# Battery rail transfer cart, 5 t

**Who needs it, and why**
- Works that move dies, coils and weldments between halls that no single crane spans.
- A crane sets the load on the cart. One person walks it to the next hall, standing clear of the load.

**What it must do**
- Carry 5,000 kg on a stiff base of at least 300 x 300 mm, or on four feet of 100 x 100 mm. The load's centre lies within 300 mm lengthwise and 150 mm sideways of the deck's middle.
- Travel at 18 to 25 m/min.
- Run 5 hours on a charge. Class: 48 V, 1.5 kW.
- Stop within 300 mm on an emergency stop or loss of power.
- Survive running into the end of the track, loaded, at full speed.
- When dead, be towable by people beside the track.

**Size and mass**
- Deck at least 3.2 x 1.8 m, and no more than 550 mm above the rail.
- No more than 4.0 x 2.2 m overall when travelling.
- Only the wheels may come lower than 40 mm above the rail top, because floors may be flush.
- Under 3 t empty, so that a lorry's crane can set it on the track.

**What it must fit**
- Level indoor track of 24 kg/m rail, head 51 mm wide, 1,435 mm between the heads. We deliver one 6 m length with its end stops.
- 48 V, 30 A chargers with the two-pole 175 A plug and pilot contact.
- Battery ventilation to EN 62485-3, even with the deck covered.

**Volume, cost and maker**
- 60 a year, built to order.
- Works cost below €12,000 without track.
- The maker is a heavy fabrication shop. None of its machines takes a whole frame, and its lathe swings 320 mm.

## Design

## What 5 t asks of wheels and drive

I allow 2,450 kg for the empty cart, so 7,450 kg rolls, or 73 kN. With a wheelbase of 2,280 and rail centres 1,486 apart, the worst wheel carries 5,000 × (½ + 300/2,280) × (½ + 150/1,486) + 2,450/4 = 2,510 kg, or 24.6 kN.

Rolling at 0.8 % takes 0.6 kN. Reaching 0.36 m/s in 1.5 s takes 1.8 kN for the mass and about 1.0 kN for the motor's rotor. The drive must therefore give about 3.4 kN.

## Choices that set the layout

| Question | Taken | Rejected, and why |
|---|---|---|
| Wheels and frame | Wheels inside two deep box beams | Sections above the wheels also fit: 273 to the flange top + 10 + 160 + 10 = 453 mm. But the wheels stay open to feet, and the bearings need hanging brackets |
| Drive | One motor, one driven axle | A motor at each driven wheel needs no cross shaft, but doubles motor, brake and controller against the cost aim |
| Reducer | Hung on the shaft | A foot-mounted one with a chain needs an aligned base on an unmachined frame |
| Battery | Sealed lead blocks | Lithium saves mass that we don't need: 8 × 28 = 224 kg fits within 3 t. Lead costs less |
| Controls | Drawer in the end | A load would cover a hatch in the deck |
| Command | Radio | A pendant ties the operator to the load |

One driven axle is enough. With the load at its far limit, the driven pair carries 30 kN. At a friction of 0.12 that grips 3.6 kN, and the wheels must pass 2.4 kN.

## A 500 mm deck on two beams

The deck is 3,600 x 2,000 x 10. Each beam is 210 wide, with 10 mm webs 440 deep. With 60 % of the load at mid-span, a beam sees 29.5 kN × 2.28 m / 4 = 16.8 kN m. Its webs alone then carry 26 MPa.

Channels 160 high cross between the beams, with stringers and bearers under the plate. A 300 mm base right over one channel bends it with 49 kN × (1,280/4 − 300/8) mm = 13.9 kN m. With the battery's 0.3 kN m that is 145 MPa. Outriggers carry the deck's sides. The beams' ends sweep up at 36 degrees to clear the track stops.

The crane's sling lifts the hatch by a bar sunk under a 60 x 70 hole in its middle. An eye bolt would stand 45 mm above the deck and, if forgotten, could tip a load. A foot of 100 x 100 spans the hole. The bar is 12 x 25 and runs from rib to rib; its section modulus of 12 × 25²/6 = 1,250 mm³ makes up for the 70 × 10²/6 = 1,167 mm³ of plate that the hole takes.

## Wheels set square in a frame nobody can machine

The wheel is 250 on the tread and 296 over its 23 mm flange, which just suits the lathe. A 200 wheel would bring the 150 mm shaft coupling down to 25 mm above the rail; at 250 it clears by 50.

Each wheel turns with a short axle in two 22211 spherical roller bearings, which forgive a welded frame's tilt. The housings bolt up against 20 mm seats. Shims bring all four wheels down on the rails. Jack screws at both ends of every foot move it 0.75 mm each way, so a wheel can be turned 1.5/134 = 11 mrad. They also take drive and brake force.

## One motor through a cross shaft

| Stage | Needed | Available |
|---|---|---|
| Motor, 1,500 rpm | 8.4 N m to start | 9.5 N m rated |
| Axle, 54.8:1 at 92 % | 3.4 kN × 0.125 m = 425 N m, the rotor's share included | 479 N m rated |
| Reducer at double current | 958 N m | 1,000 N m |
| Gear coupling | 958 N m at most | 1,400 N m |

The axle turns at 27.4 rpm, which gives 21.5 m/min. The cross shaft is flanged rigidly to the left axle, whose bearings carry the reducer. A half gear coupling at the right lets the shaft tilt and slide. The reducer's tail, 340 from the axle, holds 958/0.34 = 2.8 kN through a rubber bush.

## Stopping, towing and the end of the track

A spring-applied 16 N m brake sits on the motor's rear shaft. It gives 16 × 54.8 / 0.125 = 7.0 kN at the rail, more than the driven wheels can grip. With the load at its far limit they skid at 3.6 kN, and the cart's 0.48 kJ is gone in 0.13 m, plus 0.04 m while the brake closes.

A rod brings the hand release out through the right beam to a knob under the deck's edge. It has no lock, so the brake closes when the knob is let go. Whoever held the knob itself would walk stooped against a rolling cart, so a 0.9 m cord with a grip is packed with each cart. From the knob, 210 above the rail, it reaches a hand 900 above the rail and half a metre outside the deck. Its open hook, 10 wide, catches the rod from below, behind the knob. It drops off when the cord goes slack, so it can't stay on and hold the brake open. The model that follows leaves the cord out.

The loaded cart and its rotor hold about 0.48 + 0.26 = 0.74 kJ at full speed. Two buffers of 0.9 kJ take it, in line with the beams.

## Battery gas under a covered deck

Eight 6 V, 180 Ah blocks stand in a tray under a flush hatch. Gas leaves through two vented cross members (138 cm² each) and slots in the far end plate (120 cm²), which no load can cover. In a row they count as 76 cm²; EN 62485-3 asks for 67.

A 100 A fuse links the two rows. It sits on the left beam near the far end plate, below the way of the gas. A lockable isolator makes the drawer and charging socket dead.

## Seven cables that follow the drawer

The control box slides out 300 mm. A folding arm carries its cables as one bundle, with a pivot under the middle of each bend. Four cables then lie clipped on a shelf, and three go to the motor.

## How the pieces are made at 60 a year

| Pieces | Material | Process, and what it asks |
|---|---|---|
| Deck, webs, plates, ribs | S235, mostly 10 mm | Laser-cut and welded; one thickness for most |
| Cross members, bearers, hangers | S235 sections | Sawn to length |
| Tray, shelf | S235 sheet | Laser-cut, folded |
| Wheels | 42CrMo4 | Sand-cast with draft, turned, tread hardened and ground |
| Axles, cross shaft | C45 | Turned, seats ground |
| Bearing housings, 480 a year | Ductile iron | Sand-cast with a core; foot milled, seats bored |
| Control box | DC01 sheet, 1.5 mm | Laser-cut, folded, powder coated |

Motor, reducer, brake, gear coupling, bearings, slides, switchgear and radio set are bought.

## Building and servicing it

The beams are welded first, then the frame upside down on its deck. The seats are tapped after welding. The driven wheelset goes in from below as one unit; the wheels are shimmed, squared and locked. The wired drawer follows, and the battery is connected last.

Batteries come out through the hatch by crane. Outer bearings are greased behind the axle caps. Removing the driven wheelset means lifting the cart.

## Check against the brief

| Target | Verdict |
|---|---|
| 5 t | Frame met: 26 MPa in the beams, 145 in a cross member, where S235 yields at 235. Four feet at 1,250 kg each stay under the deck's 1.5 t a point, but not if the load rocks on two; deck plate to be tested, above all under a soft-based load between bearers |
| 18 to 25 m/min | Met: 21.5 |
| 5 h | To be tested: 180 Ah × 0.8 / 15 A mean = 9.6 h; nonstop at the rated 38 A it would fall short at 3.8 h, so the buyer has yet to confirm the duty |
| 48 V, 1.5 kW | Met: 8 × 6 V, and 9.5 N m × 157 rad/s = 1.5 kW |
| Stop in 300 mm | To be tested: about 0.17 m, with the driven wheels skidding; the radio's delay comes on top and may be 0.13/0.36 = 0.36 s at most, which its data must show |
| End of track | Met: 1.8 kJ against 0.74, or 1.4 if the motor still pushes with 7.7 kN over the buffers' 90 mm |
| Walked by one person, clear of the load | Missed: the load can hide someone on the track, and only the operator's eye stops the cart |
| Towing | To be tested: 0.6 kN loaded, plus the drag of gears and motor, with the knob held out by its cord, whose slant takes about twice the straight pull: 1.5 times by its angle, and a third more because it presses the rod on its guide, at a friction of 0.2; there is no tow eye, so the rope goes on a lifting lug |
| Deck size, height | Met: 3.6 x 2.0 m at 500 |
| Overall size | Met: 3.63 x 2.0 m, keys included |
| 40 mm clearance | Met: 50 |
| Under 3 t | 2.45 t estimated; to be weighed |
| Track, charger plug | Met: flanges span 1,424 between heads 1,435 apart; two-pole 175 A socket with pilot contact |
| EN 62485-3 | Met by area: 76 against 28 × 0.05 × 24 cells × 2 A = 67 cm²; that the charger gasses the cells with no more than 2 A is still to be confirmed |
| €12,000 | Not costed; lead blocks, a single drive and laser-cut plate serve it, but two safety scanners are still to be added |

Weak spots in the model that follows, of which the first two must be cured before its release:
- More than 1.5 t on one point dents the deck. A stiff load that rocks on two of its four feet puts 2.5 t on each, so closer stringers or a thicker plate must be worked out.
- There are no limit switches; the cart is driven by eye. A load can hide someone on the track, so each end needs a safety scanner that acts on the stop circuit while that end leads, at a cost that counts against the €12,000. The model has neither scanner. Still to be worked out are their places, a field longer than the stop, a safe signal for which end leads, and a way for their cables into a drawer whose seven glands are taken.
- The 10 mm power cables bend at about 50 mm radius in the arm, which needs a life test.

design.py (build123d, millimetres) builds the pieces and their assembly, and ends with product, the parts list, where each made piece names the folder of its shop programs. Its other words: bodies: what moves as one, the first standing still; joins: how the copies of a body hold; joints: a tree, each at 0 in the pose drawn; stops: copies that meet at the end of a range; loops: pins that close a linkage; couples: gears, screws, belts and cables; cables: drawn only; order: each copy with the way it comes from, and how far; show: about six seconds of the product at work; stands: false if it is held, hung or bolted down; mounted: what a wall, door or bench holds; along: threaded on before the wire is fixed; carries: the load of its use; yearly: how many are made in a year; spec: the ratings, loads, sizes and flows of such a product; drives: what moves each axis; tools: tool points with their payload; unit: two parts of one bought reducer or screw. Part 1 of 4:

FILE: design.py
"""Battery rail transfer cart. X runs across the track, Y along it; the control end is at -Y."""

import math

from build123d import *


UP = (Align.CENTER, Align.CENTER, Align.MIN)
DOWN = (Align.CENTER, Align.CENTER, Align.MAX)
X, Y, Z = Vector(1, 0, 0), Vector(0, 1, 0), Vector(0, 0, 1)
SIDES = (-1, 1)
CLEARANCE = {3: 3.2, 4: 4.5, 6: 6.6, 10: 11, 8: 9, 12: 13.5, 16: 17.5}  # screw holes
WASHER = {4: (4.3, 9, 0.8), 8: (8.4, 16, 1.6), 10: (10.5, 20, 2), 16: (17, 30, 3)}

# Track: 24 kg/m light rail to GB/T 11264 on standard gauge
GAUGE = 1435
RAIL_H, RAIL_HEAD, RAIL_FOOT, RAIL_WEB, RAIL_CORNER = 107, 51, 92, 11, 13
RAIL_L, RAIL_END = 6000, 2000  # one stock length, and where it ends behind the cart
RAIL_X = (GAUGE + RAIL_HEAD) / 2
RAIL_PAD_D, RAIL_PAD_T, RAIL_PAD_PITCH, RAIL_PAD_LAST, RAIL_PADS = 130, 5, 1110, 1900, 6
RAIL_TOP = RAIL_PAD_T + RAIL_H
STOP_T, STOP_R, STOP_TOE, STOP_HEEL, STOP_HEAD = 20, 10, -255, -35, 80  # buffer stops at both ends of the track, from the back of the buffer plate
BUFFER_D, BUFFER_L, BUFFER_Z, BUFFER_THREAD, BUFFER_STUD, BUFFER_PLATE = 100, 125, 300, 16, 35, 120  # they meet the end plates in line with the beams
TRAVEL_AHEAD, TRAVEL_BACK = 2100, 100

# Frame; every height is above the rail top
PLATE = 10
DECK_L, DECK_W, DECK_TOP = 3600, 2000, 500
DECK_UNDER = DECK_TOP - PLATE
HATCH_W, HATCH_L, HATCH_Y, HATCH_GAP, HATCH_R = 860, 640, 580, 3, 10
HATCH_RIB_H, HATCH_RIB_XS, HATCH_RAMP = 80, (-360, -120, 120, 360), 40  # the ribs' ends slope at 60 degrees and centre the hatch
LEDGE_W, LEDGE_L = 20, 500  # carry the hatch's sides
VENT_D, VENT_PITCH, VENTS, VENT_DROP = 40, 80, 11, 32  # charging gas leaves close under the deck, through both cross members behind the battery
OUTLET_W, OUTLET_H, OUTLET_PITCH, OUTLETS = 100, 15, 150, 8  # and through the far end plate, where no load can cover it: the three in a row count as 76 cm2, and EN 62485-3 asks for 67
LIFT_W, LIFT_L, LIFT_BAR_W, LIFT_BAR_H = 60, 70, 12, 25  # the hole in the hatch for the crane's sling, which a foot of 100 spans, and the bar under it
SKIRT_X, SKIRT_L, SKIRT_H = 985, 3590, 120
END_Y = 1780  # outer face of an end plate
CHEEK_IN, CHEEK_OUT, CHEEK_LOW = 628, 863, 210
ARCH_X, ARCH_LOW = 385, 310
BEAM_IN, BEAM_OUT, BEAM_LOW = 640, 850, 50
BEAM_ROOM = BEAM_OUT - BEAM_IN - 2 * PLATE
BEAM_X = (BEAM_IN + BEAM_OUT) / 2
BEAM_END = END_Y - PLATE
NOSE_LOW, NOSE_ANGLE, NOSE_R = 222, 36, 350
NOSE_PLATE_L, NOSE_INSET = 200, 5
FLANGE_LOW = BEAM_LOW + 10  # bottom flange, set up between the webs
POCKET_Y = 950  # where the closed box ends and the wheel pocket begins
BULKHEAD_YS = (-POCKET_Y + PLATE / 2, -315, 315, POCKET_Y - PLATE / 2)
SNIPE = 15  # corners cut to clear the fillet welds and vent the box
NOTCH_W = 160  # passes the inner bearing cover
CHANNEL_H, CHANNEL_W, CHANNEL_T = 160, 63, 8  # channel 160 with even flanges
CROSS_YS = (275, 885, 1495)  # backs of the cross members, to either side of the middle
BEARER_X = HATCH_W / 2 + 2  # backs of the bearers beside the hatch
HATCH_RIB_L = CROSS_YS[1] - CROSS_YS[0] - 2 * HATCH_GAP
STRINGER_H, STRINGER_XS, BAY_X = 140, (-320, 0, 320), 200  # three under the middle of the deck, two in each end bay
OUTRIGGER_TIP = 105
PAD_W, PAD_LOW, PAD_HIGH, PAD_R = 190, 60, 245, 20
CAP_Z, CAP_D, CAP_H, CAP_HOLE, CAP_BOSS_D, CAP_BOSS_H, PAD_HOLE, WEB_HOLE = 135, 75, 2, 64, 76, 8, 68, 80
LUG_Y, LUG_T, LUG_Z, LUG_OUT, LUG_ROOT, LUG_NOSE, LUG_R, LUG_HOLE = 1340, 15, 205, 70, 230, 66, 60, 32

# Wheels
AXLE_Y, AXLE_Z = 1140, 125  # 10 below the caps: 250 is the largest usual wheel that the lathe swings with a full flange
TREAD_D = 2 * AXLE_Z
FLANGE_H = 23
FLANGE_D = TREAD_D + 2 * FLANGE_H
WHEEL_X, WHEEL_W, FLANGE_T, FLANGE_TAPER, FLANGE_ROOT = 738, 88, 18, 3.5, 4
RIM_BORE, WHEEL_WEB, HUB_D, HUB_L, WHEEL_DRAFT, WHEEL_FILLET = 196, 32, 112, 72, 5, 8
WHEEL_BORE, PRESS, LEAD_IN = 70, 0.08, 1
WHEEL_KEY = (20, 12, 63, 7.5, 4.9)  # DIN 6885: width, height, length, depth in the shaft, depth in the hub
COUPLING_KEY = (14, 9, 56, 5.5, 3.8)
REDUCER_KEY = (16, 10, 100, 6, 4.3)
MOTOR_KEY = (8, 7, 40, 4, 3.3)
BRAKE_KEY = (6, 6, 20, 3.5, 2.8)

# Axles and bearings, measured outward from the wheel's middle; spherical roller bearing 22211
BEARING_D, BEARING_OD, BEARING_W, BEARING_AT = 55, 100, 25, 57
JOURNAL = BEARING_D + 0.02  # m6
COLLAR_D, COLLAR_W, AXLE_END, SEAL_LAND_END, AXLE_NECK = 80, 3, 88, 106, 54
CIRCLIP_T, GROOVE_D, GROOVE_W = 2, 52, 2.15  # DIN 471 55 x 2
WHEEL_SEAL, COVER_SEAL = (70, 90, 10), (55, 72, 8)  # DIN 3760; the wheel seal's lip faces the wheel, so air and old grease lift it and leave there
HOUSING_AT, HOUSING_W, HOUSING_D, HOUSING_DRAFT = 48, 38, 146, 1.5
BOSS_D, BOSS_H, LIP_D, LIP_T = 108, 7, 76, 3
FOOT_L, FOOT_T, FOOT_Z, FOOT_BOLTS, FOOT_BOLT, FOOT_FILLET = 244, 27, 85, 196, 16, 8
SPOT_D, SPOT_DEEP = 33, 2
COVER_D, COVER_T, COVER_PCD, COVER_BOLT, COVER_BOLTS, COVER_THREAD = 142, 8, 122, 8, 4, 16
SPIGOT_D, SPIGOT_H, RECESS_D, RECESS_DEEP = 99.9, 3.8, 91, 4
BLIND_BOSS_D, BLIND_H, OPEN_BOSS_D, OPEN_H, OPEN_BORE, SEAL_SHOULDER = 40, 12, 100, 16, 58, 12.5
NIPPLE_THREAD, NIPPLE_R = 6, 42
SEAT_L, SEAT_T, WINDOW_L, WINDOW_W, WINDOW_R = 380, 20, 270, 96, 12
SHIM_T, SHIM_W = 3, 36  # chosen from 1 to 4 thick, so that all four wheels bear
KEEPER_H, KEEPER_W, KEEPER_T, KEEPER_GAP, JACK_SCREW, JACK_L = 32, 30, 15, 5, 10, 35  # a jack screw at each end of each foot sets the wheel square in the finished frame, and takes drive and brake force
SEAT_LOW = AXLE_Z + FOOT_Z + SHIM_T
BOLT_OFFSET = HOUSING_AT + HOUSING_W / 2

# The cross shaft is flanged rigidly to the left axle, whose bearings carry the reducer; at the right a half gear coupling lets it tilt and slide
COUPLING_X, COUPLING_D, COUPLING_T, COUPLING_HUB, COUPLING_L, COUPLING_BORE = 490, 150, 20, 90, 70, 48
COUPLING_PCD, COUPLING_BOLT, COUPLING_BOLTS, PILOT_D, PILOT_H, PILOT_RECESS, PILOT_PLAY = 120, 12, 4, 92, 3, 4, 0.1
COUPLING_PRESS, COUPLING_KEY_AT, SINK_D, SINK_DEEP = 0.04, 38, 20, 13
COUPLING_AT = COUPLING_X - WHEEL_X
SLEEVE_D, SLEEVE_L, SLEEVE_WALL, SLEEVE_TEETH, GEAR_HUB_D, GEAR_HUB_TEETH = 106, 60, 10, (10, 42), 70, (16, 32)
COUPLING_TEETH, COUPLING_MODULE, COUPLING_BACKLASH = 42, 2, 0.3
SHAFT_D, SHAFT_END, REDUCER_BORE, REDUCER_PLAY = 60, 485, 55, 0.03

# Reducer, motor and brake
REDUCER_X, REDUCER_TILT, REDUCER_W, REDUCER_WALL, HOLLOW_L, HOLLOW_D = -330, 23, 130, 5, 150, 75
GEARS = ((138, 42), (102, 26), (102, 24))  # pitch circles of wheel and pinion, from the output back
GEAR_PLANES = ((-55, -10), (-5, 25), (30, 54))
SHAFTS = [sum(w + p for w, p in GEARS[:k]) / 2 for k in range(4)]
RATIO = math.prod(w / p for w, p in GEARS)
CASE_R, CASE_TAIL_R, RIB_H, TAIL_AT, TAIL_R, TAIL_W = 75, 70, 5, 340, 30, 40
BUSH_D, BUSH_L, TORQUE_BOLT, BRACKET_T, BRACKET_R, BRACKET_W = 36, 44, 16, 10, 26, 110
BRACKET_PLAY, PACKING = 6, 3  # a slot along the tail and a washer to each side of the bush take up the frame's tolerance
B5_D, B5_T, B5_PCD, B5_SPIGOT, B5_BOLT, B5_AT = 200, 14, 165, 130, 10, 105  # IEC B5, frame 90
MOTOR_D, MOTOR_L, MOTOR_SHAFT, MOTOR_SHAFT_L, MOTOR_REAR = 170, 300, 24, 50, 20
MOTOR_RPM, MOTOR_NM, EFFICIENCY = 1500, 9.5, 0.92
MOTOR_LEADS_X, MOTOR_LEADS_Y, MOTOR_LEADS_Z = -150, 38, (205, 235, 265)  # armature, armature, brake and thermal switch
TERMINAL_BOX = (46, 110, 100)
BRAKE_D, BRAKE_L, BRAKE_PCD, BRAKE_DISC, BRAKE_PLATE, BRAKE_GAP, BRAKE_HUB, BRAKE_SLEEVE = 128, 48.4, 112, 9, 7, 0.2, 34, 10
BRAKE_ANGLES = (180, 300, 60)
RELEASE_AT, RELEASE_R, RELEASE_T, RELEASE_W, RELEASE_PIN, RELEASE_L, RELEASE_SWING = 34, 67, 3, 14, 8, 125, 9  # the hand release's yoke and lever
RELEASE_EYE, RELEASE_SLOT, RELEASE_PLAY = 18, 6, 0.2
CLEVIS_W, CLEVIS_NOSE, CLEVIS_DEEP, CLEVIS_NECK_D, CLEVIS_NECK, CLEVIS_L = 16, 10, 16, 14, 20, 32  # DIN 71751, 8 x 16; lengths from its pin
PIN_GROOVE, E_CLIP_D, E_CLIP_T = 6, 12, 0.7  # DIN 6799
PULL_D, PULL_L, PULL_THREAD, PULL_IN, PULL_HOLE = 8, 785, 25, 12, 20  # the rod that brings the release out through the right beam, to a knob under the deck's edge
GUIDE_D, GUIDE_L, GUIDE_FLANGE, BALL_D, BALL_H, BALL_THREAD = 10, 10, 15, 40, 37, 14.5
TILT = math.radians(REDUCER_TILT)
MOTOR_Y, MOTOR_Z = -AXLE_Y + SHAFTS[3] * math.cos(TILT), AXLE_Z + SHAFTS[3] * math.sin(TILT)
PULL_Y = MOTOR_Y + RELEASE_L
TAIL_Y, TAIL_Z = -AXLE_Y + TAIL_AT * math.cos(TILT), AXLE_Z + TAIL_AT * math.sin(TILT)

# Battery bay, conduit and cable shelf
BATTERY_W, BATTERY_L, BATTERY_H, POST_D, POST_H, POST_Y, POST_THREAD = 180, 260, 240, 20, 8, 100, 12
POCKET_L, POCKET_W, CHOCK, CHOCK_T = 372, 270, 20, 12  # four pockets of bar, each 6 larger than a pair of the largest blocks of group GC2, 264 x 183
BATTERY_PITCH, BATTERY_ROW = POCKET_L / 2, (POCKET_W + CHOCK_T) / 2
TRAY_T, TRAY_R, TRAY_L, TRAY_LOW, TRAY_H, TRAY_LIP = 5, 6, 820, 70, 320, 50
TRAY_W = CROSS_YS[1] - CROSS_YS[0]
ROD_X = POCKET_L + CHOCK
ROD_XS, CHOCK_YS = (-ROD_X, 0, ROD_X), (-2 * BATTERY_ROW, 0, 2 * BATTERY_ROW)
TRAY_RIB_L = 4 * BATTERY_ROW + CHOCK_T
MAT_T, MAT_L, MAT_W, MAT_SQUEEZE = 3, 360, 258, 0.4
BAR_W, BAR_H, BAR_T, BAR_L, ROD_D, ROD_L, ROD_IN = 50, 25, 4, 816, 10, 270, 16
BAR_PAD_T, BAR_PAD_SQUEEZE = 10, 3  # cellular rubber, which presses every block whatever its height
BATTERY_LOW = TRAY_LOW + TRAY_T + MAT_T - MAT_SQUEEZE
BATTERY_TOP = BATTERY_LOW + BATTERY_H
BAR_LOW = BATTERY_TOP + BAR_PAD_T - BAR_PAD_SQUEEZE
TERMINAL_T, TERMINAL_L, BARREL_D, BARREL_Z = 3, 40, 12, 5.5
FUSE_L, FUSE_W, FUSE_H, FUSE_TAG, FUSE_CENTRES = 36, 22, 8, 2, 60  # strip fuse to DIN 43560
HOLDER_L, HOLDER_W, HOLDER_H, HOLDER_EAR, HOLDER_HOLES, FUSE_PAD = 92, 36, 10, 7, 120, (144, 40)
HOLDER_Y, HOLDER_Z = 1680, 260  # on the left beam behind the far end plate: 0.8 m from the battery, and below the way of its gas
BOOT_WALL, BOOT_GRIP = 2, 0.3
POWER_D, LOOM_D, CHARGE_D, WIRE_D = 10, 8, 12, 2  # 25 mm2; sheathed control cable; 2 x 6 mm2 with a pilot core; 1 mm2
CONDUIT_D, CONDUIT_WALL, CONDUIT_X, CONDUIT_FROM, CONDUIT_TO = 42, 2.5, 460, -1480, 470
FUSE_CONDUIT_X, FUSE_CONDUIT_FROM, FUSE_CONDUIT_TO = -590, 700, 1500
CONDUIT_Z = DECK_UNDER - CHANNEL_H - CONDUIT_D / 2
SHELF_T, SHELF_R, SHELF_Y, SHELF_W, SHELF_LOW, SHELF_LIP = 3, 3, -1300, 250, 205, 30
SHELF_L, SHELF_TOP = 2 * BEAM_IN, SHELF_LOW + SHELF_T
CLIP_W, CLIP_WIDE, CLIP_WALL, CLIP_LEGS, CLIP_HOLE = 15, 17.4, 2.8, 2.2, 6.4  # rubber-lined P-clips, DIN 3016
SHELF_CLIP_Y = -1400
SHELF_CLIPS = [(POWER_D, 553, X), (POWER_D, 521, X), (LOOM_D, 410, X), (CHARGE_D, 385, -X)]  # where a cable is made fast, and the way to the clip's screw: battery, battery, alarm, charging

# Folding cable arm: it carries the drawer's seven cables as one bundle, in clips that let them slide, with a pivot under the middle of each bend
BUNDLE_D, BUNDLE_PITCH, BUNDLE_R, BUNDLE_X, BUNDLE_Y, BUNDLE_TURN = 35, 11, 50, -50, -1305, -260  # it leaves the drawer at that x, runs left at that y, and turns back
ARM_T, ARM_W, ARM_PLAY, ARM_ROOT_X, ARM_FREE, CLIP_INSET, CLIP_SPACER = 8, 26, 0.1, -130, 55, 10, (12, 20)
ARM_TOPS = [SHELF_TOP + ARM_T + k * (ARM_T + WASHER[8][2]) for k in range(3)]  # base; rear arm and the drawer's bracket; front arm
BACK_Y, MID_BEND = BUNDLE_Y + 2 * BUNDLE_R, BUNDLE_R * (1 - math.cos(math.radians(45)))
WRIST, ELBOW, ROOT = (BUNDLE_X - MID_BEND, BUNDLE_Y - MID_BEND), (BUNDLE_TURN - BUNDLE_R, BUNDLE_Y + BUNDLE_R), (ARM_ROOT_X, BACK_Y)
ARM_CLIPS = [  # place, height of the plate and the way to the screw: one on the bracket, two on each arm, one on the base
    (BUNDLE_X, BUNDLE_Y - BUNDLE_R - CLIP_INSET, ARM_TOPS[1], X),
    *((x, BUNDLE_Y, ARM_TOPS[2], Y) for x in (BUNDLE_X - BUNDLE_R - CLIP_INSET, BUNDLE_TURN + CLIP_INSET)),
    *((x, BACK_Y, ARM_TOPS[1], -Y) for x in (BUNDLE_TURN + CLIP_INSET, ARM_ROOT_X - ARM_FREE)),
    (ARM_ROOT_X + ARM_FREE, BACK_Y, ARM_TOPS[0], -Y),
]
ARM_BRACKET_W, ARM_BRACKET_L, ARM_BRACKET_H, ARM_BRACKET_R = 80, 170, 70, 10
ARM_BRACKET_SCREWS = [(s * 25, -drop) for s in SIDES for drop in (32, 56)]  # from the middle of its top

# Control box on its slides
BOX_W, BOX_D, BOX_LOW, BOX_TOP, BOX_FRONT, SHEET, SHEET_R = 400, 300, 90, 290, -1776, 1.5, 1.5
LID_H, LID_PLAY, GASKET_T, GASKET_SQUEEZE, SPACER_D = 18, 0.5, 3, 1, 8
BOX_H = BOX_TOP - BOX_LOW - SHEET - GASKET_T + GASKET_SQUEEZE
BOX_Y, BOX_BACK = BOX_FRONT + BOX_D / 2, BOX_FRONT + BOX_D
LID_W, LID_D = BOX_W + 2 * (LID_PLAY + SHEET), BOX_D + 2 * (LID_PLAY + SHEET)
RIM_W, SIDE_RIM_W, SIDE_RIM_L, LID_SCREW_X, LID_SCREW_Y = 15, 22, 268, 187, 100
PANEL_Z, PANEL_PITCH, PANEL_HOLE, METER_HOLE, KEY_NOTCH_W, KEY_NOTCH_TO = 120, 65, 22.3, 52.5, 3.2, 12.95  # IEC 60947-5-1
PANEL_XS = [k * PANEL_PITCH for k in range(-2, 3)]
LEGEND_W, LEGEND_H, LEGEND_T, LEGEND_UP = 30, 48, 1.5, 8
CARD_W, CARD_H, CARD_T, CARD_UP, CARD_TONGUE = 22, 10, 1, 24, 1
PANEL_T = SHEET + LEGEND_T
GLAND_Z, GLAND_PITCH, GLAND_HOLE, GLAND_H = 160, 50, 20.2, 27  # M20 x 1.5
GLAND_XS = [k * GLAND_PITCH for k in range(-3, 4)]
AERIAL_X, AERIAL_Z, AERIAL_HOLE = -150, 45, 6.6  # low, well clear of the shelf and open to the floor
CLINCH, STANDOFF_HOLE = {4: (5.4, 7.9, 2), 6: (8.7, 11, 4)}, {3: 4.2, 4: 7.1}  # a clinch nut's hole, body and height
SLIDE_Z, SLIDE_H, SLIDE_L, SLIDE_DEEP, SLIDE_T, SLIDE_BALL, SLIDE_MIDDLE, SLIDE_INNER = 190, 45, 300, 12.7, 1.2, 3.5, 37.4, 29.8
SLIDE_FRAME_HOLES, SLIDE_BOX_HOLES, SLIDE_COLLAR = (37, 261), (35, 150, 265), 3  # tapped M4 in drawn collars
HANGER_W, HANGER_T, HANGER_LOW = 40, 4, 160
HANGER_L = DECK_UNDER - HANGER_LOW
HANGER_X = BOX_W / 2 + SLIDE_DEEP
HANGER_HOLE_YS = [BOX_FRONT + y for y in SLIDE_FRAME_HOLES]
LATCH_Z, LATCH_W, LATCH_L, LATCH_T, LATCH_TIP_R, LATCH_PIVOT, LATCH_SHOULDER, REST_X, REST_HEAD = 333, 26, 80, 8, 7, 8, 10, -35, 7
REST_DROP = (LATCH_W + REST_HEAD) / 2
LATCH_SWING = 360 - 2 * math.degrees(math.atan2(REST_DROP, -REST_X))
SOCKET_X, SOCKET_Y, SOCKET_W, SOCKET_H, SOCKET_L, SOCKET_HOLES, SOCKET_HOLE_Y = 348, -1765, 55, 25, 80, 28.6, 45
SOCKET_Z = ARCH_LOW - 3  # the charger's plug passes under the end plate
ALARM_X, ALARM_Z, ALARM_D, ALARM_H, ALARM_HOLES, ALARM_ENTRY, ALARM_GLAND = SOCKET_X, 430, 70, 50, 88, 14, 16
SOCKET_BRACKET, SOCKET_CLIP_Y, ALARM_BRACKET = (70, 150), 135, (110, 100)
ISOLATOR_X, ISOLATOR_Z, ISOLATOR_CASE, ISOLATOR_FOOT, ISOLATOR_HOLES, ISOLATOR_BRACKET = 505, 400, (140, 130, 85), 5, (156, 90), (180, 150)  # behind the end plate, its handle down
ISOLATOR_PITCH, ISOLATOR_ENTRY, KNOB_D = 32, 45, 60
ISOLATOR_GLANDS = [(k - 1.5) * ISOLATOR_PITCH for k in range(4)]  # minus and plus in, plus and minus out

# Inside the box, from the middle of its floor
MOUNT_W, MOUNT_D, MOUNT_T, MOUNT_LOW, MOUNT_SCREWS, UNIT_BASE = 350, 256, 4, 10, (334, 240), 4
MOUNT_TOP = MOUNT_LOW + MOUNT_T
UNITS = {  # where each stands, and its screw holes
    "Controller": ((-85, 55), [(x, y) for x in (-78, 78) for y in (-42, 42)]),
    "Contactor": ((50, 60), [(-30, 0), (30, 0)]),
    "Fuse block": ((50, 112), [(-33, 0), (33, 0)]),
    "Receiver": ((-92, -58), [(-76, 0), (76, 0)]),
    "Converter": ((26, -58), [(0, -43), (0, 43)]),
}
BOARD_AT, BOARD_W, BOARD_D, BOARD_T, BOARD_HOLES, BOARD_STANDOFF = (117, -62), 110, 96, 1.6, (100, 86), 12

PLUG_PITCH, PLUG_H = 3.81, 9
PLUGS = {  # the board's sockets: where each stands, and its poles; no two have the same number, and their screw flanges let no other plug in
    "Controller": (-20, 39, 9), "Motor": (24, 39, 5), "Receiver": (-32, 26, 6), "Power": (3, 26, 4), "Alarm": (34, 26, 2), "Panel": (-22, -39, 8),
}

# Radio transmitter, as it lies on the deck
REMOTE_AT, REMOTE_TURN, REMOTE_L, REMOTE_W, REMOTE_SEAM, REMOTE_H = (-240, -1684), 95, 150, 56, 32, 47


def grid(width, depth):
    return [(i * width / 2, j * depth / 2) for i in SIDES for j in SIDES]


def circle(diameter, count, start=45):
    return [(diameter / 2 * math.cos(a), diameter / 2 * math.sin(a)) for a in (math.radians(start + 360 * k / count) for k in range(count))]


def mirrored(half):
    """A whole outline from its right half, which is given from the bottom up."""
    return [*half, *((-x, y) for x, y in reversed(half))]


def clip_reach(cable):
    """From the axis of the cable to the screw of its P-clip."""
    return max(12 + cable / 4, 9 + cable / 2)


def nearest(corners, points):
    return [corners.sort_by_distance((x, y, 0))[0] for x, y in points]


def turned(outline):
    """A solid of revolution about Z from (radius, z) corners."""
    with BuildPart() as part:
        with BuildSketch(Plane.XZ):
            Polygon(*outline, align=None)
        revolve(axis=Axis.Z)
    return part.part


def folded(corners, thickness, radius):
    """The section of a folded sheet; the corners run anticlockwise along its outer face."""
    points = [Vector(*c) for c in corners]
    inward = [Z.cross(b - a).normalized() * thickness for a, b in zip(points, points[1:])]
    inner = [p + shift for p, shift in zip(points, [inward[0], *(a + b for a, b in zip(inward, inward[1:])), inward[-1]])]
    inner = [(p.X, p.Y) for p in inner]
    with BuildSketch() as section:
        Polygon(*corners, *reversed(inner), align=None)
        fillet(nearest(section.vertices(), inner[1:-1]), radius)
        fillet(nearest(section.vertices(), corners[1:-1]), radius + thickness)
    return section.sketch


def trough(width, height, thickness, radius):
    return folded([(-width / 2, height), (-width / 2, 0), (width / 2, 0), (width / 2, height)], thickness, radius)


def channel(width, height, wall, length):
    """A channel along X, its back on z = 0."""
    with BuildPart() as part:
        with BuildSketch(Plane.YZ):
            Rectangle(width, height, align=(Align.CENTER, Align.MIN))
            with Locations((0, wall)):
                Rectangle(width - 2 * wall, height, align=(Align.CENTER, Align.MIN), mode=Mode.SUBTRACT)
        extrude(amount=length / 2, both=True)
    return part.part


# ---------------------------------------------------------------- track


def make_rail():
    foot, web, head = RAIL_FOOT / 2, RAIL_WEB / 2, RAIL_HEAD / 2
    with BuildPart() as rail:
        with BuildSketch(Plane.XZ) as section:
            Polygon(*mirrored([(foot, 0), (foot, 8), (web, 18), (web, RAIL_H - 32), (head, RAIL_H - 26), (head, RAIL_H)]), align=None)
            fillet(nearest(section.vertices(), mirrored([(head, RAIL_H)])), RAIL_CORNER)
            fillet(nearest(section.vertices(), mirrored([(web, 18), (web, RAIL_H - 32)])), 6)
            fillet(nearest(section.vertices(), mirrored([(foot, 8), (head, RAIL_H - 26)])), 3)
        extrude(amount=RAIL_L)
    return rail.part


def make_rail_pad():
    with BuildPart() as pad:
        with BuildSketch():
            Circle(RAIL_PAD_D / 2)
        extrude(amount=RAIL_PAD_T)
    return pad.part


def make_rail_stop():  # X along the track, Y above the rail; the cart's nose clears its slope with the buffer pressed home
    low, high = BUFFER_Z - BUFFER_PLATE / 2, BUFFER_Z + BUFFER_PLATE / 2
    back = [(STOP_HEAD, low), (STOP_HEAD / 2, high)]
    with BuildPart() as stop:
        with BuildSketch() as outline:
            Polygon((STOP_TOE, 0), (STOP_HEEL, 0), *back, (0, high), (0, low - STOP_R), (STOP_TOE, STOP_T), align=None)
            fillet(nearest(outline.vertices(), back), STOP_R)
            with Locations((0, BUFFER_Z)):  # room for the buffer's stud
                SlotOverall(2 * BUFFER_STUD - STOP_T, 2 * BUFFER_THREAD, mode=Mode.SUBTRACT)
        extrude(amount=STOP_T)
    return stop.part


def make_buffer_plate():
    with BuildPart() as plate:
        with BuildSketch():
            RectangleRounded(BUFFER_PLATE, BUFFER_PLATE, STOP_R)
        extrude(amount=STOP_T)
        Hole(BUFFER_THREAD / 2)
    return plate.part


def make_buffer():  # cellular polyurethane on a steel disc with a stud
    with BuildPart() as buffer:
        Cylinder(BUFFER_D / 2, BUFFER_L, align=UP)
        fillet(buffer.edges().group_by(Axis.Z)[-1], 15)
        Cylinder(BUFFER_THREAD / 2, BUFFER_STUD, align=DOWN)
    return buffer.part


# ---------------------------------------------------------------- frame


def make_deck():
    with BuildPart() as deck:
        with BuildSketch():
            RectangleRounded(DECK_W, DECK_L, 3)
            with Locations((0, HATCH_Y)):
                RectangleRounded(HATCH_W, HATCH_L, HATCH_R, mode=Mode.SUBTRACT)
        extrude(amount=PLATE)
    return deck.part


def make_hatch():
    with BuildPart() as hatch:
        with BuildSketch():
            RectangleRounded(HATCH_W - 2 * HATCH_GAP, HATCH_L - 2 * HATCH_GAP, HATCH_R - HATCH_GAP)
            RectangleRounded(LIFT_W, LIFT_L, HATCH_R, mode=Mode.SUBTRACT)
        extrude(amount=PLATE)
    return hatch.part


def make_hatch_rib():
    with BuildPart() as rib:
        with BuildSketch():
            Polygon(*mirrored([(HATCH_RIB_L / 2 - HATCH_RAMP, -HATCH_RIB_H), (HATCH_RIB_L / 2, -PLATE), (HATCH_RIB_L / 2, 0)]), align=None)
        extrude(amount=PLATE)
    return rib.part


def flat_bar(length, width, height):
    """A sawn bar along X, lying on z = 0."""
    with BuildPart() as bar:
        with BuildSketch(Plane.YZ):
            Rectangle(width, height, align=(Align.CENTER, Align.MIN))
        extrude(amount=length / 2, both=True)
    return bar.part


def make_hatch_ledge():
    return flat_bar(LEDGE_L, LEDGE_W, PLATE)


def make_hatch_bar():  # the sling goes round it; it runs between the two middle ribs
    return flat_bar(HATCH_RIB_XS[2] - HATCH_RIB_XS[1] - PLATE, LIFT_BAR_W, LIFT_BAR_H)


def web_outline():
    knee = BEAM_END - (NOSE_LOW - BEAM_LOW) / math.tan(math.radians(NOSE_ANGLE))
    with BuildSketch() as outline:
        Polygon(*mirrored([(knee, BEAM_LOW), (BEAM_END, NOSE_LOW), (BEAM_END, DECK_UNDER)]), align=None)
        fillet(nearest(outline.vertices(), mirrored([(knee, BEAM_LOW)])), NOSE_R)
    return outline.sketch


def make_outer_web():
    with BuildPart() as web:
        extrude(web_outline(), amount=PLATE, dir=Z)
        with GridLocations(2 * AXLE_Y, 0, 2, 1), Locations((0, CAP_Z)):
            Hole(WEB_HOLE / 2)
    return web.part


def make_inner_web():
    with BuildPart() as web:
        extrude(web_outline(), amount=PLATE, dir=Z)
        with BuildSketch():  # the inner bearing covers come up into these notches
            with GridLocations(2 * AXLE_Y, 0, 2, 1):
                SlotCenterToCenter(2 * AXLE_Z, NOTCH_W, rotation=90)
        extrude(amount=PLATE, mode=Mode.SUBTRACT)
    return web.part


def make_right_outer_web():
    with BuildPart() as web:
        add(make_outer_web())
        with Locations((PULL_Y, MOTOR_Z)):  # seat of the release rod's guide
            Hole(GUIDE_D / 2)
    return web.part


def make_right_inner_web():
    with BuildPart() as web:
        add(make_inner_web())
        with Locations((PULL_Y, MOTOR_Z)):  # passes the release rod
            Hole(PULL_HOLE / 2)
    return web.part


def make_bottom_flange():
    with BuildPart() as flange:
        with BuildSketch():
            Rectangle(BEAM_ROOM, 2 * POCKET_Y)
        extrude(amount=PLATE)
    return flange.part


def make_nose_plate():
    with BuildPart() as plate:
        with BuildSketch():
            Rectangle(NOSE_PLATE_L, BEAM_ROOM, align=(Align.MIN, Align.CENTER))
        extrude(amount=PLATE)
    return plate.part


def diaphragm(low):
    with BuildPart() as plate:
        with BuildSketch() as outline:
            with Locations((0, low)):
                Rectangle(BEAM_ROOM, DECK_UNDER - low, align=(Align.CENTER, Align.MIN))
            chamfer(outline.vertices(), SNIPE)
        extrude(amount=PLATE)
    return plate.part


def make_bulkhead():
    return diaphragm(FLANGE_LOW + PLATE)


def make_seat_rib():
    return diaphragm(SEAT_LOW + SEAT_T)


def make_seat_plate():  # lies about its wheel's middle, X outward; welded from above, tapped in line afterwards
    with BuildPart() as seat:
        with BuildSketch():
            with Locations((BEAM_X - WHEEL_X, 0)):
                Rectangle(BEAM_ROOM, SEAT_L)
            RectangleRounded(WINDOW_W, WINDOW_L, WINDOW_R, mode=Mode.SUBTRACT)
        extrude(amount=SEAT_T)
        with Locations(*grid(2 * BOLT_OFFSET, FOOT_BOLTS)):
            Hole(FOOT_BOLT / 2)
    return seat.part


def make_keeper():
    with BuildPart() as keeper:
        add(flat_bar(KEEPER_H, KEEPER_W, KEEPER_T))
        Hole(JACK_SCREW / 2)
    return keeper.part


def make_foot_shim():
    with BuildPart() as shim:
        with BuildSketch():
            RectangleRounded(FOOT_L - 2, SHIM_W, 3)
            with GridLocations(FOOT_BOLTS, 0, 2, 1):
                Circle(CLEARANCE[FOOT_BOLT] / 2, mode=Mode.SUBTRACT)
        extrude(amount=SHIM_T)
    return shim.part


def end_outline():
    side = SKIRT_X - PLATE
    with BuildSketch() as outline:
        Polygon(*mirrored([(ARCH_X, ARCH_LOW), (CHEEK_IN, CHEEK_LOW), (CHEEK_OUT, CHEEK_LOW), (side, DECK_UNDER - SKIRT_H), (side, DECK_UNDER)]), align=None)
        fillet(nearest(outline.vertices(), mirrored([(ARCH_X, ARCH_LOW), (CHEEK_IN, CHEEK_LOW), (CHEEK_OUT, CHEEK_LOW)])), PLATE)
    return outline.sketch


def make_end_plate():
    with BuildPart() as plate:
        extrude(end_outline(), amount=PLATE, dir=Z)
        with BuildSketch():  # outlets for the charging gas
            with Locations((0, DECK_UNDER)), GridLocations(OUTLET_PITCH, 0, OUTLETS, 1):
                RectangleRounded(OUTLET_W, 2 * OUTLET_H, 5)
        extrude(amount=PLATE, mode=Mode.SUBTRACT)
    return plate.part


LATCH_HOLES = [(6, (0, LATCH_Z)), (4, (REST_X, LATCH_Z - REST_DROP))]


def make_control_end_plate():
    with BuildPart() as plate:
        extrude(end_outline(), amount=PLATE, dir=Z)
        for thread, place in LATCH_HOLES:
            with Locations(place):
                Hole(thread / 2)
    return plate.part


def make_skirt():
    with BuildPart() as skirt:
        with BuildSketch() as outline:
            Rectangle(SKIRT_L, SKIRT_H, align=(Align.CENTER, Align.MAX))
            fillet(outline.vertices().group_by(Axis.Y)[0], 3)
        extrude(amount=PLATE)
    return skirt.part


def make_outrigger():
    reach = SKIRT_X - PLATE - BEAM_OUT
    with BuildPart() as plate:
        with BuildSketch() as outline:
            Polygon((0, -CHANNEL_H), (SNIPE, -CHANNEL_H), (reach, -OUTRIGGER_TIP), (reach, 0), (0, 0), align=None)
            chamfer(outline.vertices().group_by(Axis.Y)[-1], SNIPE)
        extrude(amount=PLATE)
    return plate.part


def make_cross_member():
    return channel(CHANNEL_H, CHANNEL_W, CHANNEL_T, 2 * BEAM_IN)


VENT_PLACES = [((k - (VENTS - 1) / 2) * VENT_PITCH, CHANNEL_H / 2 - VENT_DROP) for k in range(VENTS)]


def make_vented_cross_member():  # +Y is up
    with BuildPart() as member:
        add(make_cross_member())
        with Locations((0, 0, CHANNEL_T)), Locations(*VENT_PLACES):
            Hole(VENT_D / 2, CHANNEL_T)
    return member.part


def make_hatch_bearer():
    return channel(CHANNEL_H, CHANNEL_W, CHANNEL_T, TRAY_W)


def stringer(bay):
    """Between two cross members whose backs are bay apart; its ends reach in under their top flanges."""
    web, tip = bay / 2 - CHANNEL_T, bay / 2 - CHANNEL_W - 2
    with BuildPart() as plate:
        with BuildSketch():
            Polygon(*mirrored([(web, -STRINGER_H), (web, -CHANNEL_T - 2), (tip, -CHANNEL_T - 2), (tip, 0)]), align=None)
        extrude(amount=PLATE)
    return plate.part


def make_middle_stringer():
    return stringer(2 * CROSS_YS[0])


def make_end_stringer():
    return stringer(CROSS_YS[2] - CROSS_YS[1])


def make_wheel_pad():
    with BuildPart() as pad:
        with BuildSketch():
            with Locations((0, (PAD_LOW + PAD_HIGH) / 2 - CAP_Z)):
                RectangleRounded(PAD_W, PAD_HIGH - PAD_LOW, PAD_R)
            Circle(PAD_HOLE / 2, mode=Mode.SUBTRACT)
        extrude(amount=PLATE)
    return pad.part


def make_cap_boss():
    with BuildPart() as boss:
        with BuildSketch():
            Circle(CAP_BOSS_D / 2)
            Circle(CAP_HOLE / 2, mode=Mode.SUBTRACT)
        extrude(amount=CAP_BOSS_H)
    return boss.part


def make_axle_cap():  # a blanking plug whose bead catches behind the boss
    r, wall = CAP_HOLE / 2, CAP_BOSS_H
    return turned([(0, CAP_H), (CAP_D / 2 - 1, CAP_H), (CAP_D / 2, CAP_H - 1), (CAP_D / 2, 0), (r, 0), (r, -wall), (r + 0.7, -wall - 0.7), (r - 1, -wall - 5), (r - 3, -wall - 5), (r - 3, 0), (0, 0)])


def make_lifting_lug():
    nose = [(LUG_OUT, -LUG_NOSE / 2), (LUG_OUT, LUG_NOSE / 2)]
    with BuildPart() as lug:
        with BuildSketch() as outline:
            Polygon((0, -LUG_ROOT / 2), *nose, (0, LUG_ROOT / 2), align=None)
            fillet(nearest(outline.vertices(), nose), LUG_R)
            with Locations((LUG_OUT / 2, 0)):
                Circle(LUG_HOLE / 2, mode=Mode.SUBTRACT)
        extrude(amount=LUG_T)
    return lug.part


HANGER_HOLES = (SLIDE_Z - HANGER_LOW, HANGER_L - SLIDE_Z + HANGER_LOW)  # drilled at both ends, so that one piece serves left and right


def make_hanger():  # the four are welded in a jig that bolts to their holes
    with BuildPart() as hanger:
        with BuildSketch():
            Rectangle(HANGER_W, HANGER_T, align=Align.MIN)
            Rectangle(HANGER_T, HANGER_W, align=Align.MIN)
        extrude(amount=HANGER_L)
        with Locations(*[Plane.YZ * Pos(HANGER_W / 2, z) for z in HANGER_HOLES]):
            Hole(CLEARANCE[4] / 2)
    return hanger.part


def make_torque_bracket():  # X from the cross member's back, Y the height
    eye = TAIL_Y + CROSS_YS[1]
    corners = [(eye - BRACKET_R, TAIL_Z - BRACKET_R), (eye + BRACKET_R, TAIL_Z - BRACKET_R)]
    with BuildPart() as bracket:
        with BuildSketch() as outline:
            Polygon(*corners, (BRACKET_W, DECK_UNDER), (SNIPE, DECK_UNDER), (0, DECK_UNDER - SNIPE), (0, DECK_UNDER - CHANNEL_H), align=None)
            fillet(nearest(outline.vertices(), corners), BRACKET_R - 6)
            with Locations((eye, TAIL_Z)):
                SlotCenterToCenter(BRACKET_PLAY, CLEARANCE[TORQUE_BOLT], rotation=REDUCER_TILT, mode=Mode.SUBTRACT)
        extrude(amount=BRACKET_T)
    return bracket.part


SOCKET_SCREWS = [*((s * SOCKET_HOLES / 2, SOCKET_Y + BEAM_END + SOCKET_HOLE_Y) for s in SIDES), (clip_reach(CHARGE_D), SOCKET_CLIP_Y)]
ALARM_SCREWS = [(s * ALARM_HOLES / 2, ALARM_BRACKET[1] / 2) for s in SIDES]
ISOLATOR_SCREWS = [(x, y + ISOLATOR_BRACKET[1] / 2) for x, y in grid(*ISOLATOR_HOLES)]


def ledge(size, screws):
    with BuildPart() as plate:
        with BuildSketch() as outline:
            Rectangle(*size, align=(Align.CENTER, Align.MIN))
            fillet(outline.vertices().group_by(Axis.Y)[-1], PLATE)
        extrude(amount=PLATE)
        with Locations(*screws):
            Hole(6 / 2)
    return plate.part


def make_socket_bracket():
    return ledge(SOCKET_BRACKET, SOCKET_SCREWS)


def make_alarm_bracket():
    return ledge(ALARM_BRACKET, ALARM_SCREWS)


def make_isolator_bracket():
    return ledge(ISOLATOR_BRACKET, ISOLATOR_SCREWS)


def conduit(length):
    with BuildPart() as tube:
        with BuildSketch():
            Circle(CONDUIT_D / 2)
            Circle(CONDUIT_D / 2 - CONDUIT_WALL, mode=Mode.SUBTRACT)
        extrude(amount=length)
    return tube.part


def make_conduit():
    return conduit(CONDUIT_TO - CONDUIT_FROM)


def make_fuse_conduit():
    return conduit(FUSE_CONDUIT_TO - FUSE_CONDUIT_FROM)


def make_conduit_bush():  # its collar on the tube's end at z = 0
    bore = CONDUIT_D / 2 - CONDUIT_WALL
    barbs = [(r, z) for z in (-11, -7) for r in (bore, bore - 0.6)]
    return turned([(bore - 2, -14), (bore - 0.8, -14), *barbs, (bore, -4), (bore, 0), (CONDUIT_D / 2 - 0.5, 0), (CONDUIT_D / 2 - 0.5, 3), (bore, 4), (bore - 2, 2)])


SHELF_NUTS = [(x + clip_reach(d) * way.X, SHELF_CLIP_Y - SHELF_Y) for d, x, way in SHELF_CLIPS]
ARM_SCREWS = [(x + clip_reach(BUNDLE_D) * way.X, y + clip_reach(BUNDLE_D) * way.Y) for x, y, _, way in ARM_CLIPS]
SHELF_HOLES = [(x, y - SHELF_Y) for x, y in (ROOT, ARM_SCREWS[5])]  # clear the screws in the arm's base


def make_cable_shelf():  # carries the cable arm, and the cables that lie still
    half = SHELF_W / 2
    with BuildPart() as shelf:
        extrude(Plane.YZ * folded([(0, SHELF_T), (-half, SHELF_T), (-half, SHELF_T - SHELF_LIP)], SHELF_T, SHELF_R), amount=SHELF_L / 2, both=True)
        extrude(Plane.YZ * folded([(0, 0), (half, 0), (half, SHELF_LIP)], SHELF_T, SHELF_R), amount=SHELF_L / 2, both=True)
        with Locations(*SHELF_NUTS):
            Hole(CLINCH[6][0] / 2)
        with Locations(*SHELF_HOLES):
            Hole(CLEARANCE[8] / 2)
    return shelf.part


def measured_from(origin, *points):
    return [(x - origin[0], y - origin[1]) for x, y in points]


ARM_BORE = LATCH_PIVOT + ARM_PLAY  # runs on a shoulder screw; the other holes are tapped M6
ARM_BASE = (measured_from(ROOT, ROOT, ARM_SCREWS[5]), (6, 6))
REAR_ARM = (measured_from(ROOT, ROOT, ARM_SCREWS[4], ARM_SCREWS[3], ELBOW), (ARM_BORE, 6, 6, 6))
FRONT_ARM = (measured_from(ELBOW, ELBOW, ARM_SCREWS[2], ARM_SCREWS[1], WRIST), (ARM_BORE, 6, 6, ARM_BORE))
ARM_BRACKET_HOLES = measured_from((BUNDLE_X, BOX_BACK), WRIST, ARM_SCREWS[0])


def link(places, diameters):
    """A flat strip that runs from hole to hole."""
    with BuildPart() as plate:
        with BuildSketch():
            with BuildLine():
                Polyline(*places)
                offset(amount=ARM_W / 2)
            make_face()
        extrude(amount=ARM_T, dir=Z)
        for place, diameter in zip(places, diameters):
            with Locations(place):
                Hole(diameter / 2)
    return plate.part


def make_arm_base():
    return link(*ARM_BASE)


def make_rear_arm():
    return link(*REAR_ARM)


def make_front_arm():
    return link(*FRONT_ARM)


def make_arm_bracket():  # its top on z = 0, its flange against the back of the box on y = 0
    with BuildPart() as bracket:
        extrude(Plane.YZ * folded([(ARM_BRACKET_L, 0), (0, 0), (0, -ARM_BRACKET_H)], ARM_T, ARM_BRACKET_R), amount=ARM_BRACKET_W / 2, both=True)
        fillet(bracket.edges().filter_by(Axis.Z).group_by(Axis.Y)[-1], ARM_BRACKET_R)
        with Locations(*ARM_BRACKET_HOLES, *(Plane.XZ * Pos(x, z) for x, z in ARM_BRACKET_SCREWS)):
            Hole(6 / 2, ARM_T)
    return bracket.part


def make_clip_spacer():  # lifts the bundle over the pivots' heads
    outside, height = CLIP_SPACER
    return turned([(CLIP_HOLE / 2, 0), (outside / 2, 0), (outside / 2, height), (CLIP_HOLE / 2, height)])


def make_cable_clip(cable):  # band and lining as one, the cable along Y and the screw at +X
    outer, screw = cable / 2 + CLIP_WALL, clip_reach(cable)
    with BuildPart() as clip:
        with BuildSketch() as legs:
            Rectangle(screw + CLIP_W / 2, CLIP_W, align=(Align.MIN, Align.CENTER))
            fillet(legs.vertices().group_by(Axis.X)[-1], 0.4 * CLIP_W)
            with Locations((screw, 0)):
                Circle(CLIP_HOLE / 2, mode=Mode.SUBTRACT)
        extrude(amount=CLIP_LEGS)
        with BuildSketch(Plane.XZ), Locations((0, outer)):
            Circle(outer)
            Rectangle(outer / 2, outer, align=(Align.CENTER, Align.MAX))
            Circle(cable / 2, mode=Mode.SUBTRACT)
        extrude(amount=CLIP_WIDE / 2, both=True)
    return clip.part


# ---------------------------------------------------------------- battery bay

ROD_PLACES = [(x, row * BATTERY_ROW) for x in ROD_XS for row in SIDES]
POCKETS = grid(ROD_X, 2 * BATTERY_ROW)


def make_battery_tray():
    bend = TRAY_T + TRAY_R
    with BuildPart() as tray:
        extrude(Plane.YZ * trough(TRAY_W, TRAY_H, TRAY_T, TRAY_R), amount=TRAY_L / 2 - bend, both=True)
        extrude(Plane.XZ * trough(TRAY_L + 2 * TRAY_T, TRAY_LIP, TRAY_T, TRAY_R), amount=TRAY_W / 2 - bend, both=True)
    return tray.part


def make_tray_rib():  # stiffens the floor, chocks the blocks sideways and anchors two tie rods
    with BuildPart() as rib:
        add(flat_bar(TRAY_RIB_L, CHOCK, CHOCK))
        with GridLocations(2 * BATTERY_ROW, 0, 2, 1):
            Hole(ROD_D / 2)
    return rib.part


def make_battery_chock():
    return flat_bar(POCKET_L, CHOCK_T, CHOCK)


def make_battery_mat():
    with BuildPart() as mat:
        with BuildSketch():
            RectangleRounded(MAT_L, MAT_W, 10)
        extrude(amount=MAT_T)
    return mat.part


def make_battery_bar():
    with BuildPart() as bar:
        add(channel(BAR_W, BAR_H, BAR_T, BAR_L))
        with GridLocations(ROD_X, 0, len(ROD_XS), 1):
            Hole(CLEARANCE[ROD_D] / 2)
    return bar.part


def make_bar_pad():
    with BuildPart() as pad:
        with BuildSketch():
            RectangleRounded(MAT_L, BAR_W, 3)
        extrude(amount=BAR_PAD_T)
    return pad.part


def make_battery():  # group GC2, plus at +Y
    with BuildPart() as block:
        with BuildSketch():
            RectangleRounded(BATTERY_W, BATTERY_L, 10)
        extrude(amount=BATTERY_H)
        with Locations((0, -POST_Y, BATTERY_H), (0, POST_Y, BATTERY_H)):
            Cylinder(POST_D / 2, POST_H, align=UP)
            with Locations((0, 0, POST_H)):
                Hole(8 / 2, POST_THREAD + 2)
    return block.part


def make_cable_lug():  # DIN 46235, its barrel along X
    with BuildPart() as lug:
        with BuildSketch():
            with Locations((5, 0)):
                SlotOverall(28, 16)
            Circle(8.4 / 2, mode=Mode.SUBTRACT)
        extrude(amount=TERMINAL_T)
        with BuildSketch(Plane.YZ.offset(16)):
            with Locations((0, BARREL_Z)):
                Circle(BARREL_D / 2)
        extrude(amount=TERMINAL_L - 16)
    return lug.part


FUSE_POSTS, HOLDER_SCREWS = ([(s * span / 2, 0) for s in SIDES] for span in (FUSE_CENTRES, HOLDER_HOLES))


def make_fuse_pad():
    with BuildPart() as pad:
        with BuildSketch():
            RectangleRounded(*FUSE_PAD, 5)
        extrude(amount=PLATE)
        with Locations(*HOLDER_SCREWS):
            Hole(6 / 2)
    return pad.part

def make_fuse_holder():
    with BuildPart() as holder:
        with BuildSketch():
            SlotCenterToCenter(HOLDER_HOLES, POST_D)
            with Locations(*HOLDER_SCREWS):
                Circle(CLEARANCE[6] / 2, mode=Mode.SUBTRACT)
        extrude(amount=HOLDER_EAR)
        Box(HOLDER_L, HOLDER_W, HOLDER_H, align=UP)
        with Locations((0, 0, HOLDER_H)), Locations(*FUSE_POSTS):
            Cylinder(POST_D / 2, POST_H, align=UP)
            with Locations((0, 0, POST_H)):
                Hole(8 / 2, POST_THREAD + 2)
    return holder.part


def make_battery_fuse():
    with BuildPart() as fuse:
        with BuildSketch():
            RectangleRounded(FUSE_CENTRES + FUSE_W, FUSE_W - 2, 3)
            with Locations(*FUSE_POSTS):
                Circle(8.5 / 2, mode=Mode.SUBTRACT)
        extrude(amount=FUSE_TAG)
        with BuildSketch():
            RectangleRounded(FUSE_L, FUSE_W, 2)
        extrude(amount=FUSE_H)
    return fuse.part


def make_fuse_boot():  # its end walls squeeze the holder; open toward -Y, where the cables leave
    inner, length, height = HOLDER_L - 2 * BOOT_GRIP, HOLDER_W / 2 + TERMINAL_L + 4, HOLDER_H + POST_H + 16
    with BuildPart() as boot:
        with Locations((0, HOLDER_W / 2 + BOOT_WALL)):
            Box(inner + 2 * BOOT_WALL, length + BOOT_WALL, height + BOOT_WALL, align=(Align.CENTER, Align.MAX, Align.MIN))
        fillet(boot.edges().filter_by(Axis.Y).group_by(Axis.Z)[-1], BOOT_WALL)
        with Locations((0, HOLDER_W / 2)):
            Box(inner, length, height, align=(Align.CENTER, Align.MAX, Align.MIN), mode=Mode.SUBTRACT)
        Box(HOLDER_HOLES, POST_D, HOLDER_EAR, align=UP, mode=Mode.SUBTRACT)
    return boot.part


def make_pole_boot():  # stands on the battery's lid and grips the lug's barrel
    height, barrel, length = POST_H + 16, POST_H + BARREL_Z, TERMINAL_L + 4
    with BuildPart() as boot:
        Cylinder(POST_D, height, align=UP)
        fillet(boot.edges().group_by(Axis.Z)[-1], BOOT_WALL)
        with BuildSketch(Plane.YZ), Locations((0, barrel)):
            Circle(BARREL_D / 2 + BOOT_WALL)
        extrude(amount=length)
        Cylinder(POST_D - BOOT_WALL, height - BOOT_WALL, align=UP, mode=Mode.SUBTRACT)
        with BuildSketch(Plane.YZ), Locations((0, barrel)):
            Circle(BARREL_D / 2 - BOOT_GRIP)
        extrude(amount=length, mode=Mode.SUBTRACT)
        with Locations((17, 0, POST_H)):
            Box(5, 16, TERMINAL_T, align=UP, mode=Mode.SUBTRACT)
    return boot.part


# ---------------------------------------------------------------- running gear


def keyway(key, diameter, middle):
    """The closed slot of a key, on the +X side of a shaft along Z."""
    width, height, length, deep, _ = key
    with BuildPart() as slot:
        with BuildSketch(Plane.YZ.offset(diameter / 2 - deep)):
            with Locations((0, middle)):
                SlotOverall(length, width, rotation=90)
        extrude(amount=height)
    return slot.part


def key_seat(key, diameter, middle):
    """Where the key lies in that slot."""
    return Plane.YZ.offset(diameter / 2 - key[3]).location * Pos(0, middle) * Rot(0, 0, 90)


def make_key(key):  # DIN 6885 A
    width, height, length = key[:3]
    with BuildPart() as part:
        with BuildSketch():
            SlotOverall(length, width)
        extrude(amount=height)
        chamfer(part.faces().sort_by(Axis.Z)[0].edges() + part.faces().sort_by(Axis.Z)[-1].edges(), 0.3 if width <= 8 else 0.5 if width <= 18 else 0.7)
    return part.part


def hub_keyway(key, diameter):
    with BuildPart() as slot:
        Box(diameter / 2 + key[4], key[0], 400, align=(Align.MIN, Align.CENTER, Align.CENTER))
    return slot.part


def wheel_dish(side):
    """Corners of the cast hollow between hub and rim."""
    floor, lean = WHEEL_WEB / 2, math.tan(math.radians(WHEEL_DRAFT))
    return [(HUB_D / 2, side * HUB_L / 2), (HUB_D / 2 + (HUB_L / 2 - floor) * lean, side * floor), (RIM_BORE / 2 - (WHEEL_W / 2 - floor) * lean, side * floor), (RIM_BORE / 2, side * WHEEL_W / 2)]


def wheel_rim():
    back, tread, flange = -WHEEL_W / 2, TREAD_D / 2, FLANGE_D / 2
    face = back + FLANGE_T
    return [(flange - 2, back), (flange, back + 2), (flange, face - FLANGE_TAPER - 2), (flange - 2, face - FLANGE_TAPER), (tread, face), (tread, -back - 2), (tread - 2, -back)]


def make_wheel():  # flange at -Z
    bore, hub = WHEEL_BORE / 2, HUB_L / 2
    inner, outer, rim = wheel_dish(-1), wheel_dish(1), wheel_rim()
    with BuildPart() as wheel:
        with BuildSketch(Plane.XZ) as section:
            Polygon((bore, LEAD_IN - hub), (bore + LEAD_IN, -hub), *inner, *rim, *reversed(outer), (bore + LEAD_IN, hub), (bore, hub - LEAD_IN), align=None)
            fillet(nearest(section.vertices(), inner[1:3] + outer[1:3]), WHEEL_FILLET)
            fillet(nearest(section.vertices(), [rim[4]]), FLANGE_ROOT)
        revolve(axis=Axis.Z)
        add(hub_keyway(WHEEL_KEY, WHEEL_BORE), mode=Mode.SUBTRACT)
    return wheel.part


def shaft_outline(start, steps):
    """(radius, z) corners of a shaft from its steps (diameter, where it ends), with a lead-in at each end and wherever it rises by more than that."""
    corners, sizes = [], [0, *(d for d, _ in steps), 0]
    for before, (d, end), after in zip(sizes, steps, sizes[2:]):
        r = d / 2
        corners += [(r - LEAD_IN, start), (r, start + LEAD_IN)] if d - before > 2 * LEAD_IN else [(r, start)]
        corners += [(r, end - LEAD_IN), (r - LEAD_IN, end)] if d - after > 2 * LEAD_IN else [(r, end)]
        start = end
    return corners


def shaft(start, steps, grooves, keyways):
    with BuildPart() as part:
        add(turned([(0, start), *shaft_outline(start, steps), (0, steps[-1][1])]))
        for low in grooves:
            with BuildSketch(Plane.XY.offset(low)):
                Circle(BEARING_D / 2 + 1)
                Circle(GROOVE_D / 2, mode=Mode.SUBTRACT)
            extrude(amount=GROOVE_W, mode=Mode.SUBTRACT)
        for slot in keyways:
            add(keyway(*slot), mode=Mode.SUBTRACT)
    return part.part


CLIP_AT = BEARING_AT + BEARING_W
AXLE_MIDDLE = [(JOURNAL, -BEARING_AT), (WHEEL_BORE, -HUB_L / 2 - COLLAR_W), (COLLAR_D, -HUB_L / 2), (WHEEL_BORE + PRESS, HUB_L / 2), (WHEEL_BORE, BEARING_AT), (JOURNAL, AXLE_END)]
AXLE_GROOVES = (-CLIP_AT - GROOVE_W, CLIP_AT)
IDLE_AXLE = (-AXLE_END, AXLE_MIDDLE, AXLE_GROOVES, [(WHEEL_KEY, WHEEL_BORE, 0)])
DRIVE_AXLE = (COUPLING_AT + 1, [(COUPLING_BORE + COUPLING_PRESS, COUPLING_AT + COUPLING_L), (AXLE_NECK, -SEAL_LAND_END), *AXLE_MIDDLE], AXLE_GROOVES,
              [(WHEEL_KEY, WHEEL_BORE, 0), (COUPLING_KEY, COUPLING_BORE, COUPLING_AT + COUPLING_KEY_AT)])
REDUCER_CLIP_AT = REDUCER_X - HOLLOW_L / 2
CROSS_SHAFT = (-SHAFT_END, [(COUPLING_BORE + COUPLING_PRESS, COUPLING_L - COUPLING_X), (REDUCER_BORE - REDUCER_PLAY, REDUCER_X + HOLLOW_L / 2), (SHAFT_D, COUPLING_X - COUPLING_L), (COUPLING_BORE + COUPLING_PRESS, SHAFT_END)],
               [REDUCER_CLIP_AT - GROOVE_W], [(REDUCER_KEY, REDUCER_BORE, REDUCER_X), *((COUPLING_KEY, COUPLING_BORE, s * (COUPLING_X - COUPLING_KEY_AT)) for s in SIDES)])


def make_idle_axle():
    return shaft(*IDLE_AXLE)


def make_drive_axle():
    return shaft(*DRIVE_AXLE)


def make_cross_shaft():
    return shaft(*CROSS_SHAFT)


def flanged_hub(centring):
    """Joint face on z = 0, hub above; centring: the corners from the bore out to that face."""
    bore, hub, flange = COUPLING_BORE / 2, COUPLING_HUB / 2, COUPLING_D / 2
    with BuildPart() as half:
        add(turned([*centring, (flange - 1, 0), (flange, 1), (flange, COUPLING_T - 1), (flange - 1, COUPLING_T),
                    (hub, COUPLING_T), (hub, COUPLING_L - 1), (hub - 1, COUPLING_L), (bore + LEAD_IN, COUPLING_L), (bore, COUPLING_L - LEAD_IN)]))
        add(hub_keyway(COUPLING_KEY, COUPLING_BORE), mode=Mode.SUBTRACT)
    return half.part


def make_axle_coupling():  # no head or nut stands out to catch a sleeve
    pilot = (PILOT_D - PILOT_PLAY) / 2
    with BuildPart() as half:
        add(flanged_hub([(COUPLING_BORE / 2, -PILOT_H), (pilot - 0.5, -PILOT_H), (pilot, 0.5 - PILOT_H), (pilot, 0)]))
        with Locations((0, 0, COUPLING_T)), Locations(*circle(COUPLING_PCD, COUPLING_BOLTS)):
            CounterBoreHole(CLEARANCE[COUPLING_BOLT] / 2, SINK_D / 2, SINK_DEEP)
    return half.part


def make_shaft_flange():  # the rigid half beside the reducer, centred on the axle coupling's pilot
    recess = PILOT_D / 2
    with BuildPart() as half:
        add(flanged_hub([(COUPLING_BORE / 2, PILOT_RECESS), (recess, PILOT_RECESS), (recess, 0.5), (recess + 0.5, 0)]))
        with Locations(*circle(COUPLING_PCD, COUPLING_BOLTS)):
            Hole(COUPLING_BOLT / 2)
    return half.part


def coupling_teeth(span, play):
    """The hub's ring of teeth, or with play the sleeve's gaps for them; their flanks are drawn straight, not involute and crowned."""
    m, lean = COUPLING_MODULE, math.tan(math.radians(20))
    pitch, half = m * COUPLING_TEETH / 2, math.pi * m / 4 + play / 2
    flank = [Vector(pitch + rise + play / 2, rise * lean - half) for rise in (-1.2 * m, m)]
    tooth = [*flank, *(Vector(p.X, -p.Y) for p in reversed(flank))]
    with BuildPart() as teeth:
        with BuildSketch(Plane.XY.offset(span[0])):
            Polygon(*(p.rotate(Axis.Z, 360 * k / COUPLING_TEETH) for k in range(COUPLING_TEETH) for p in tooth), align=None)
        extrude(amount=span[1] - span[0])
    return teeth.part
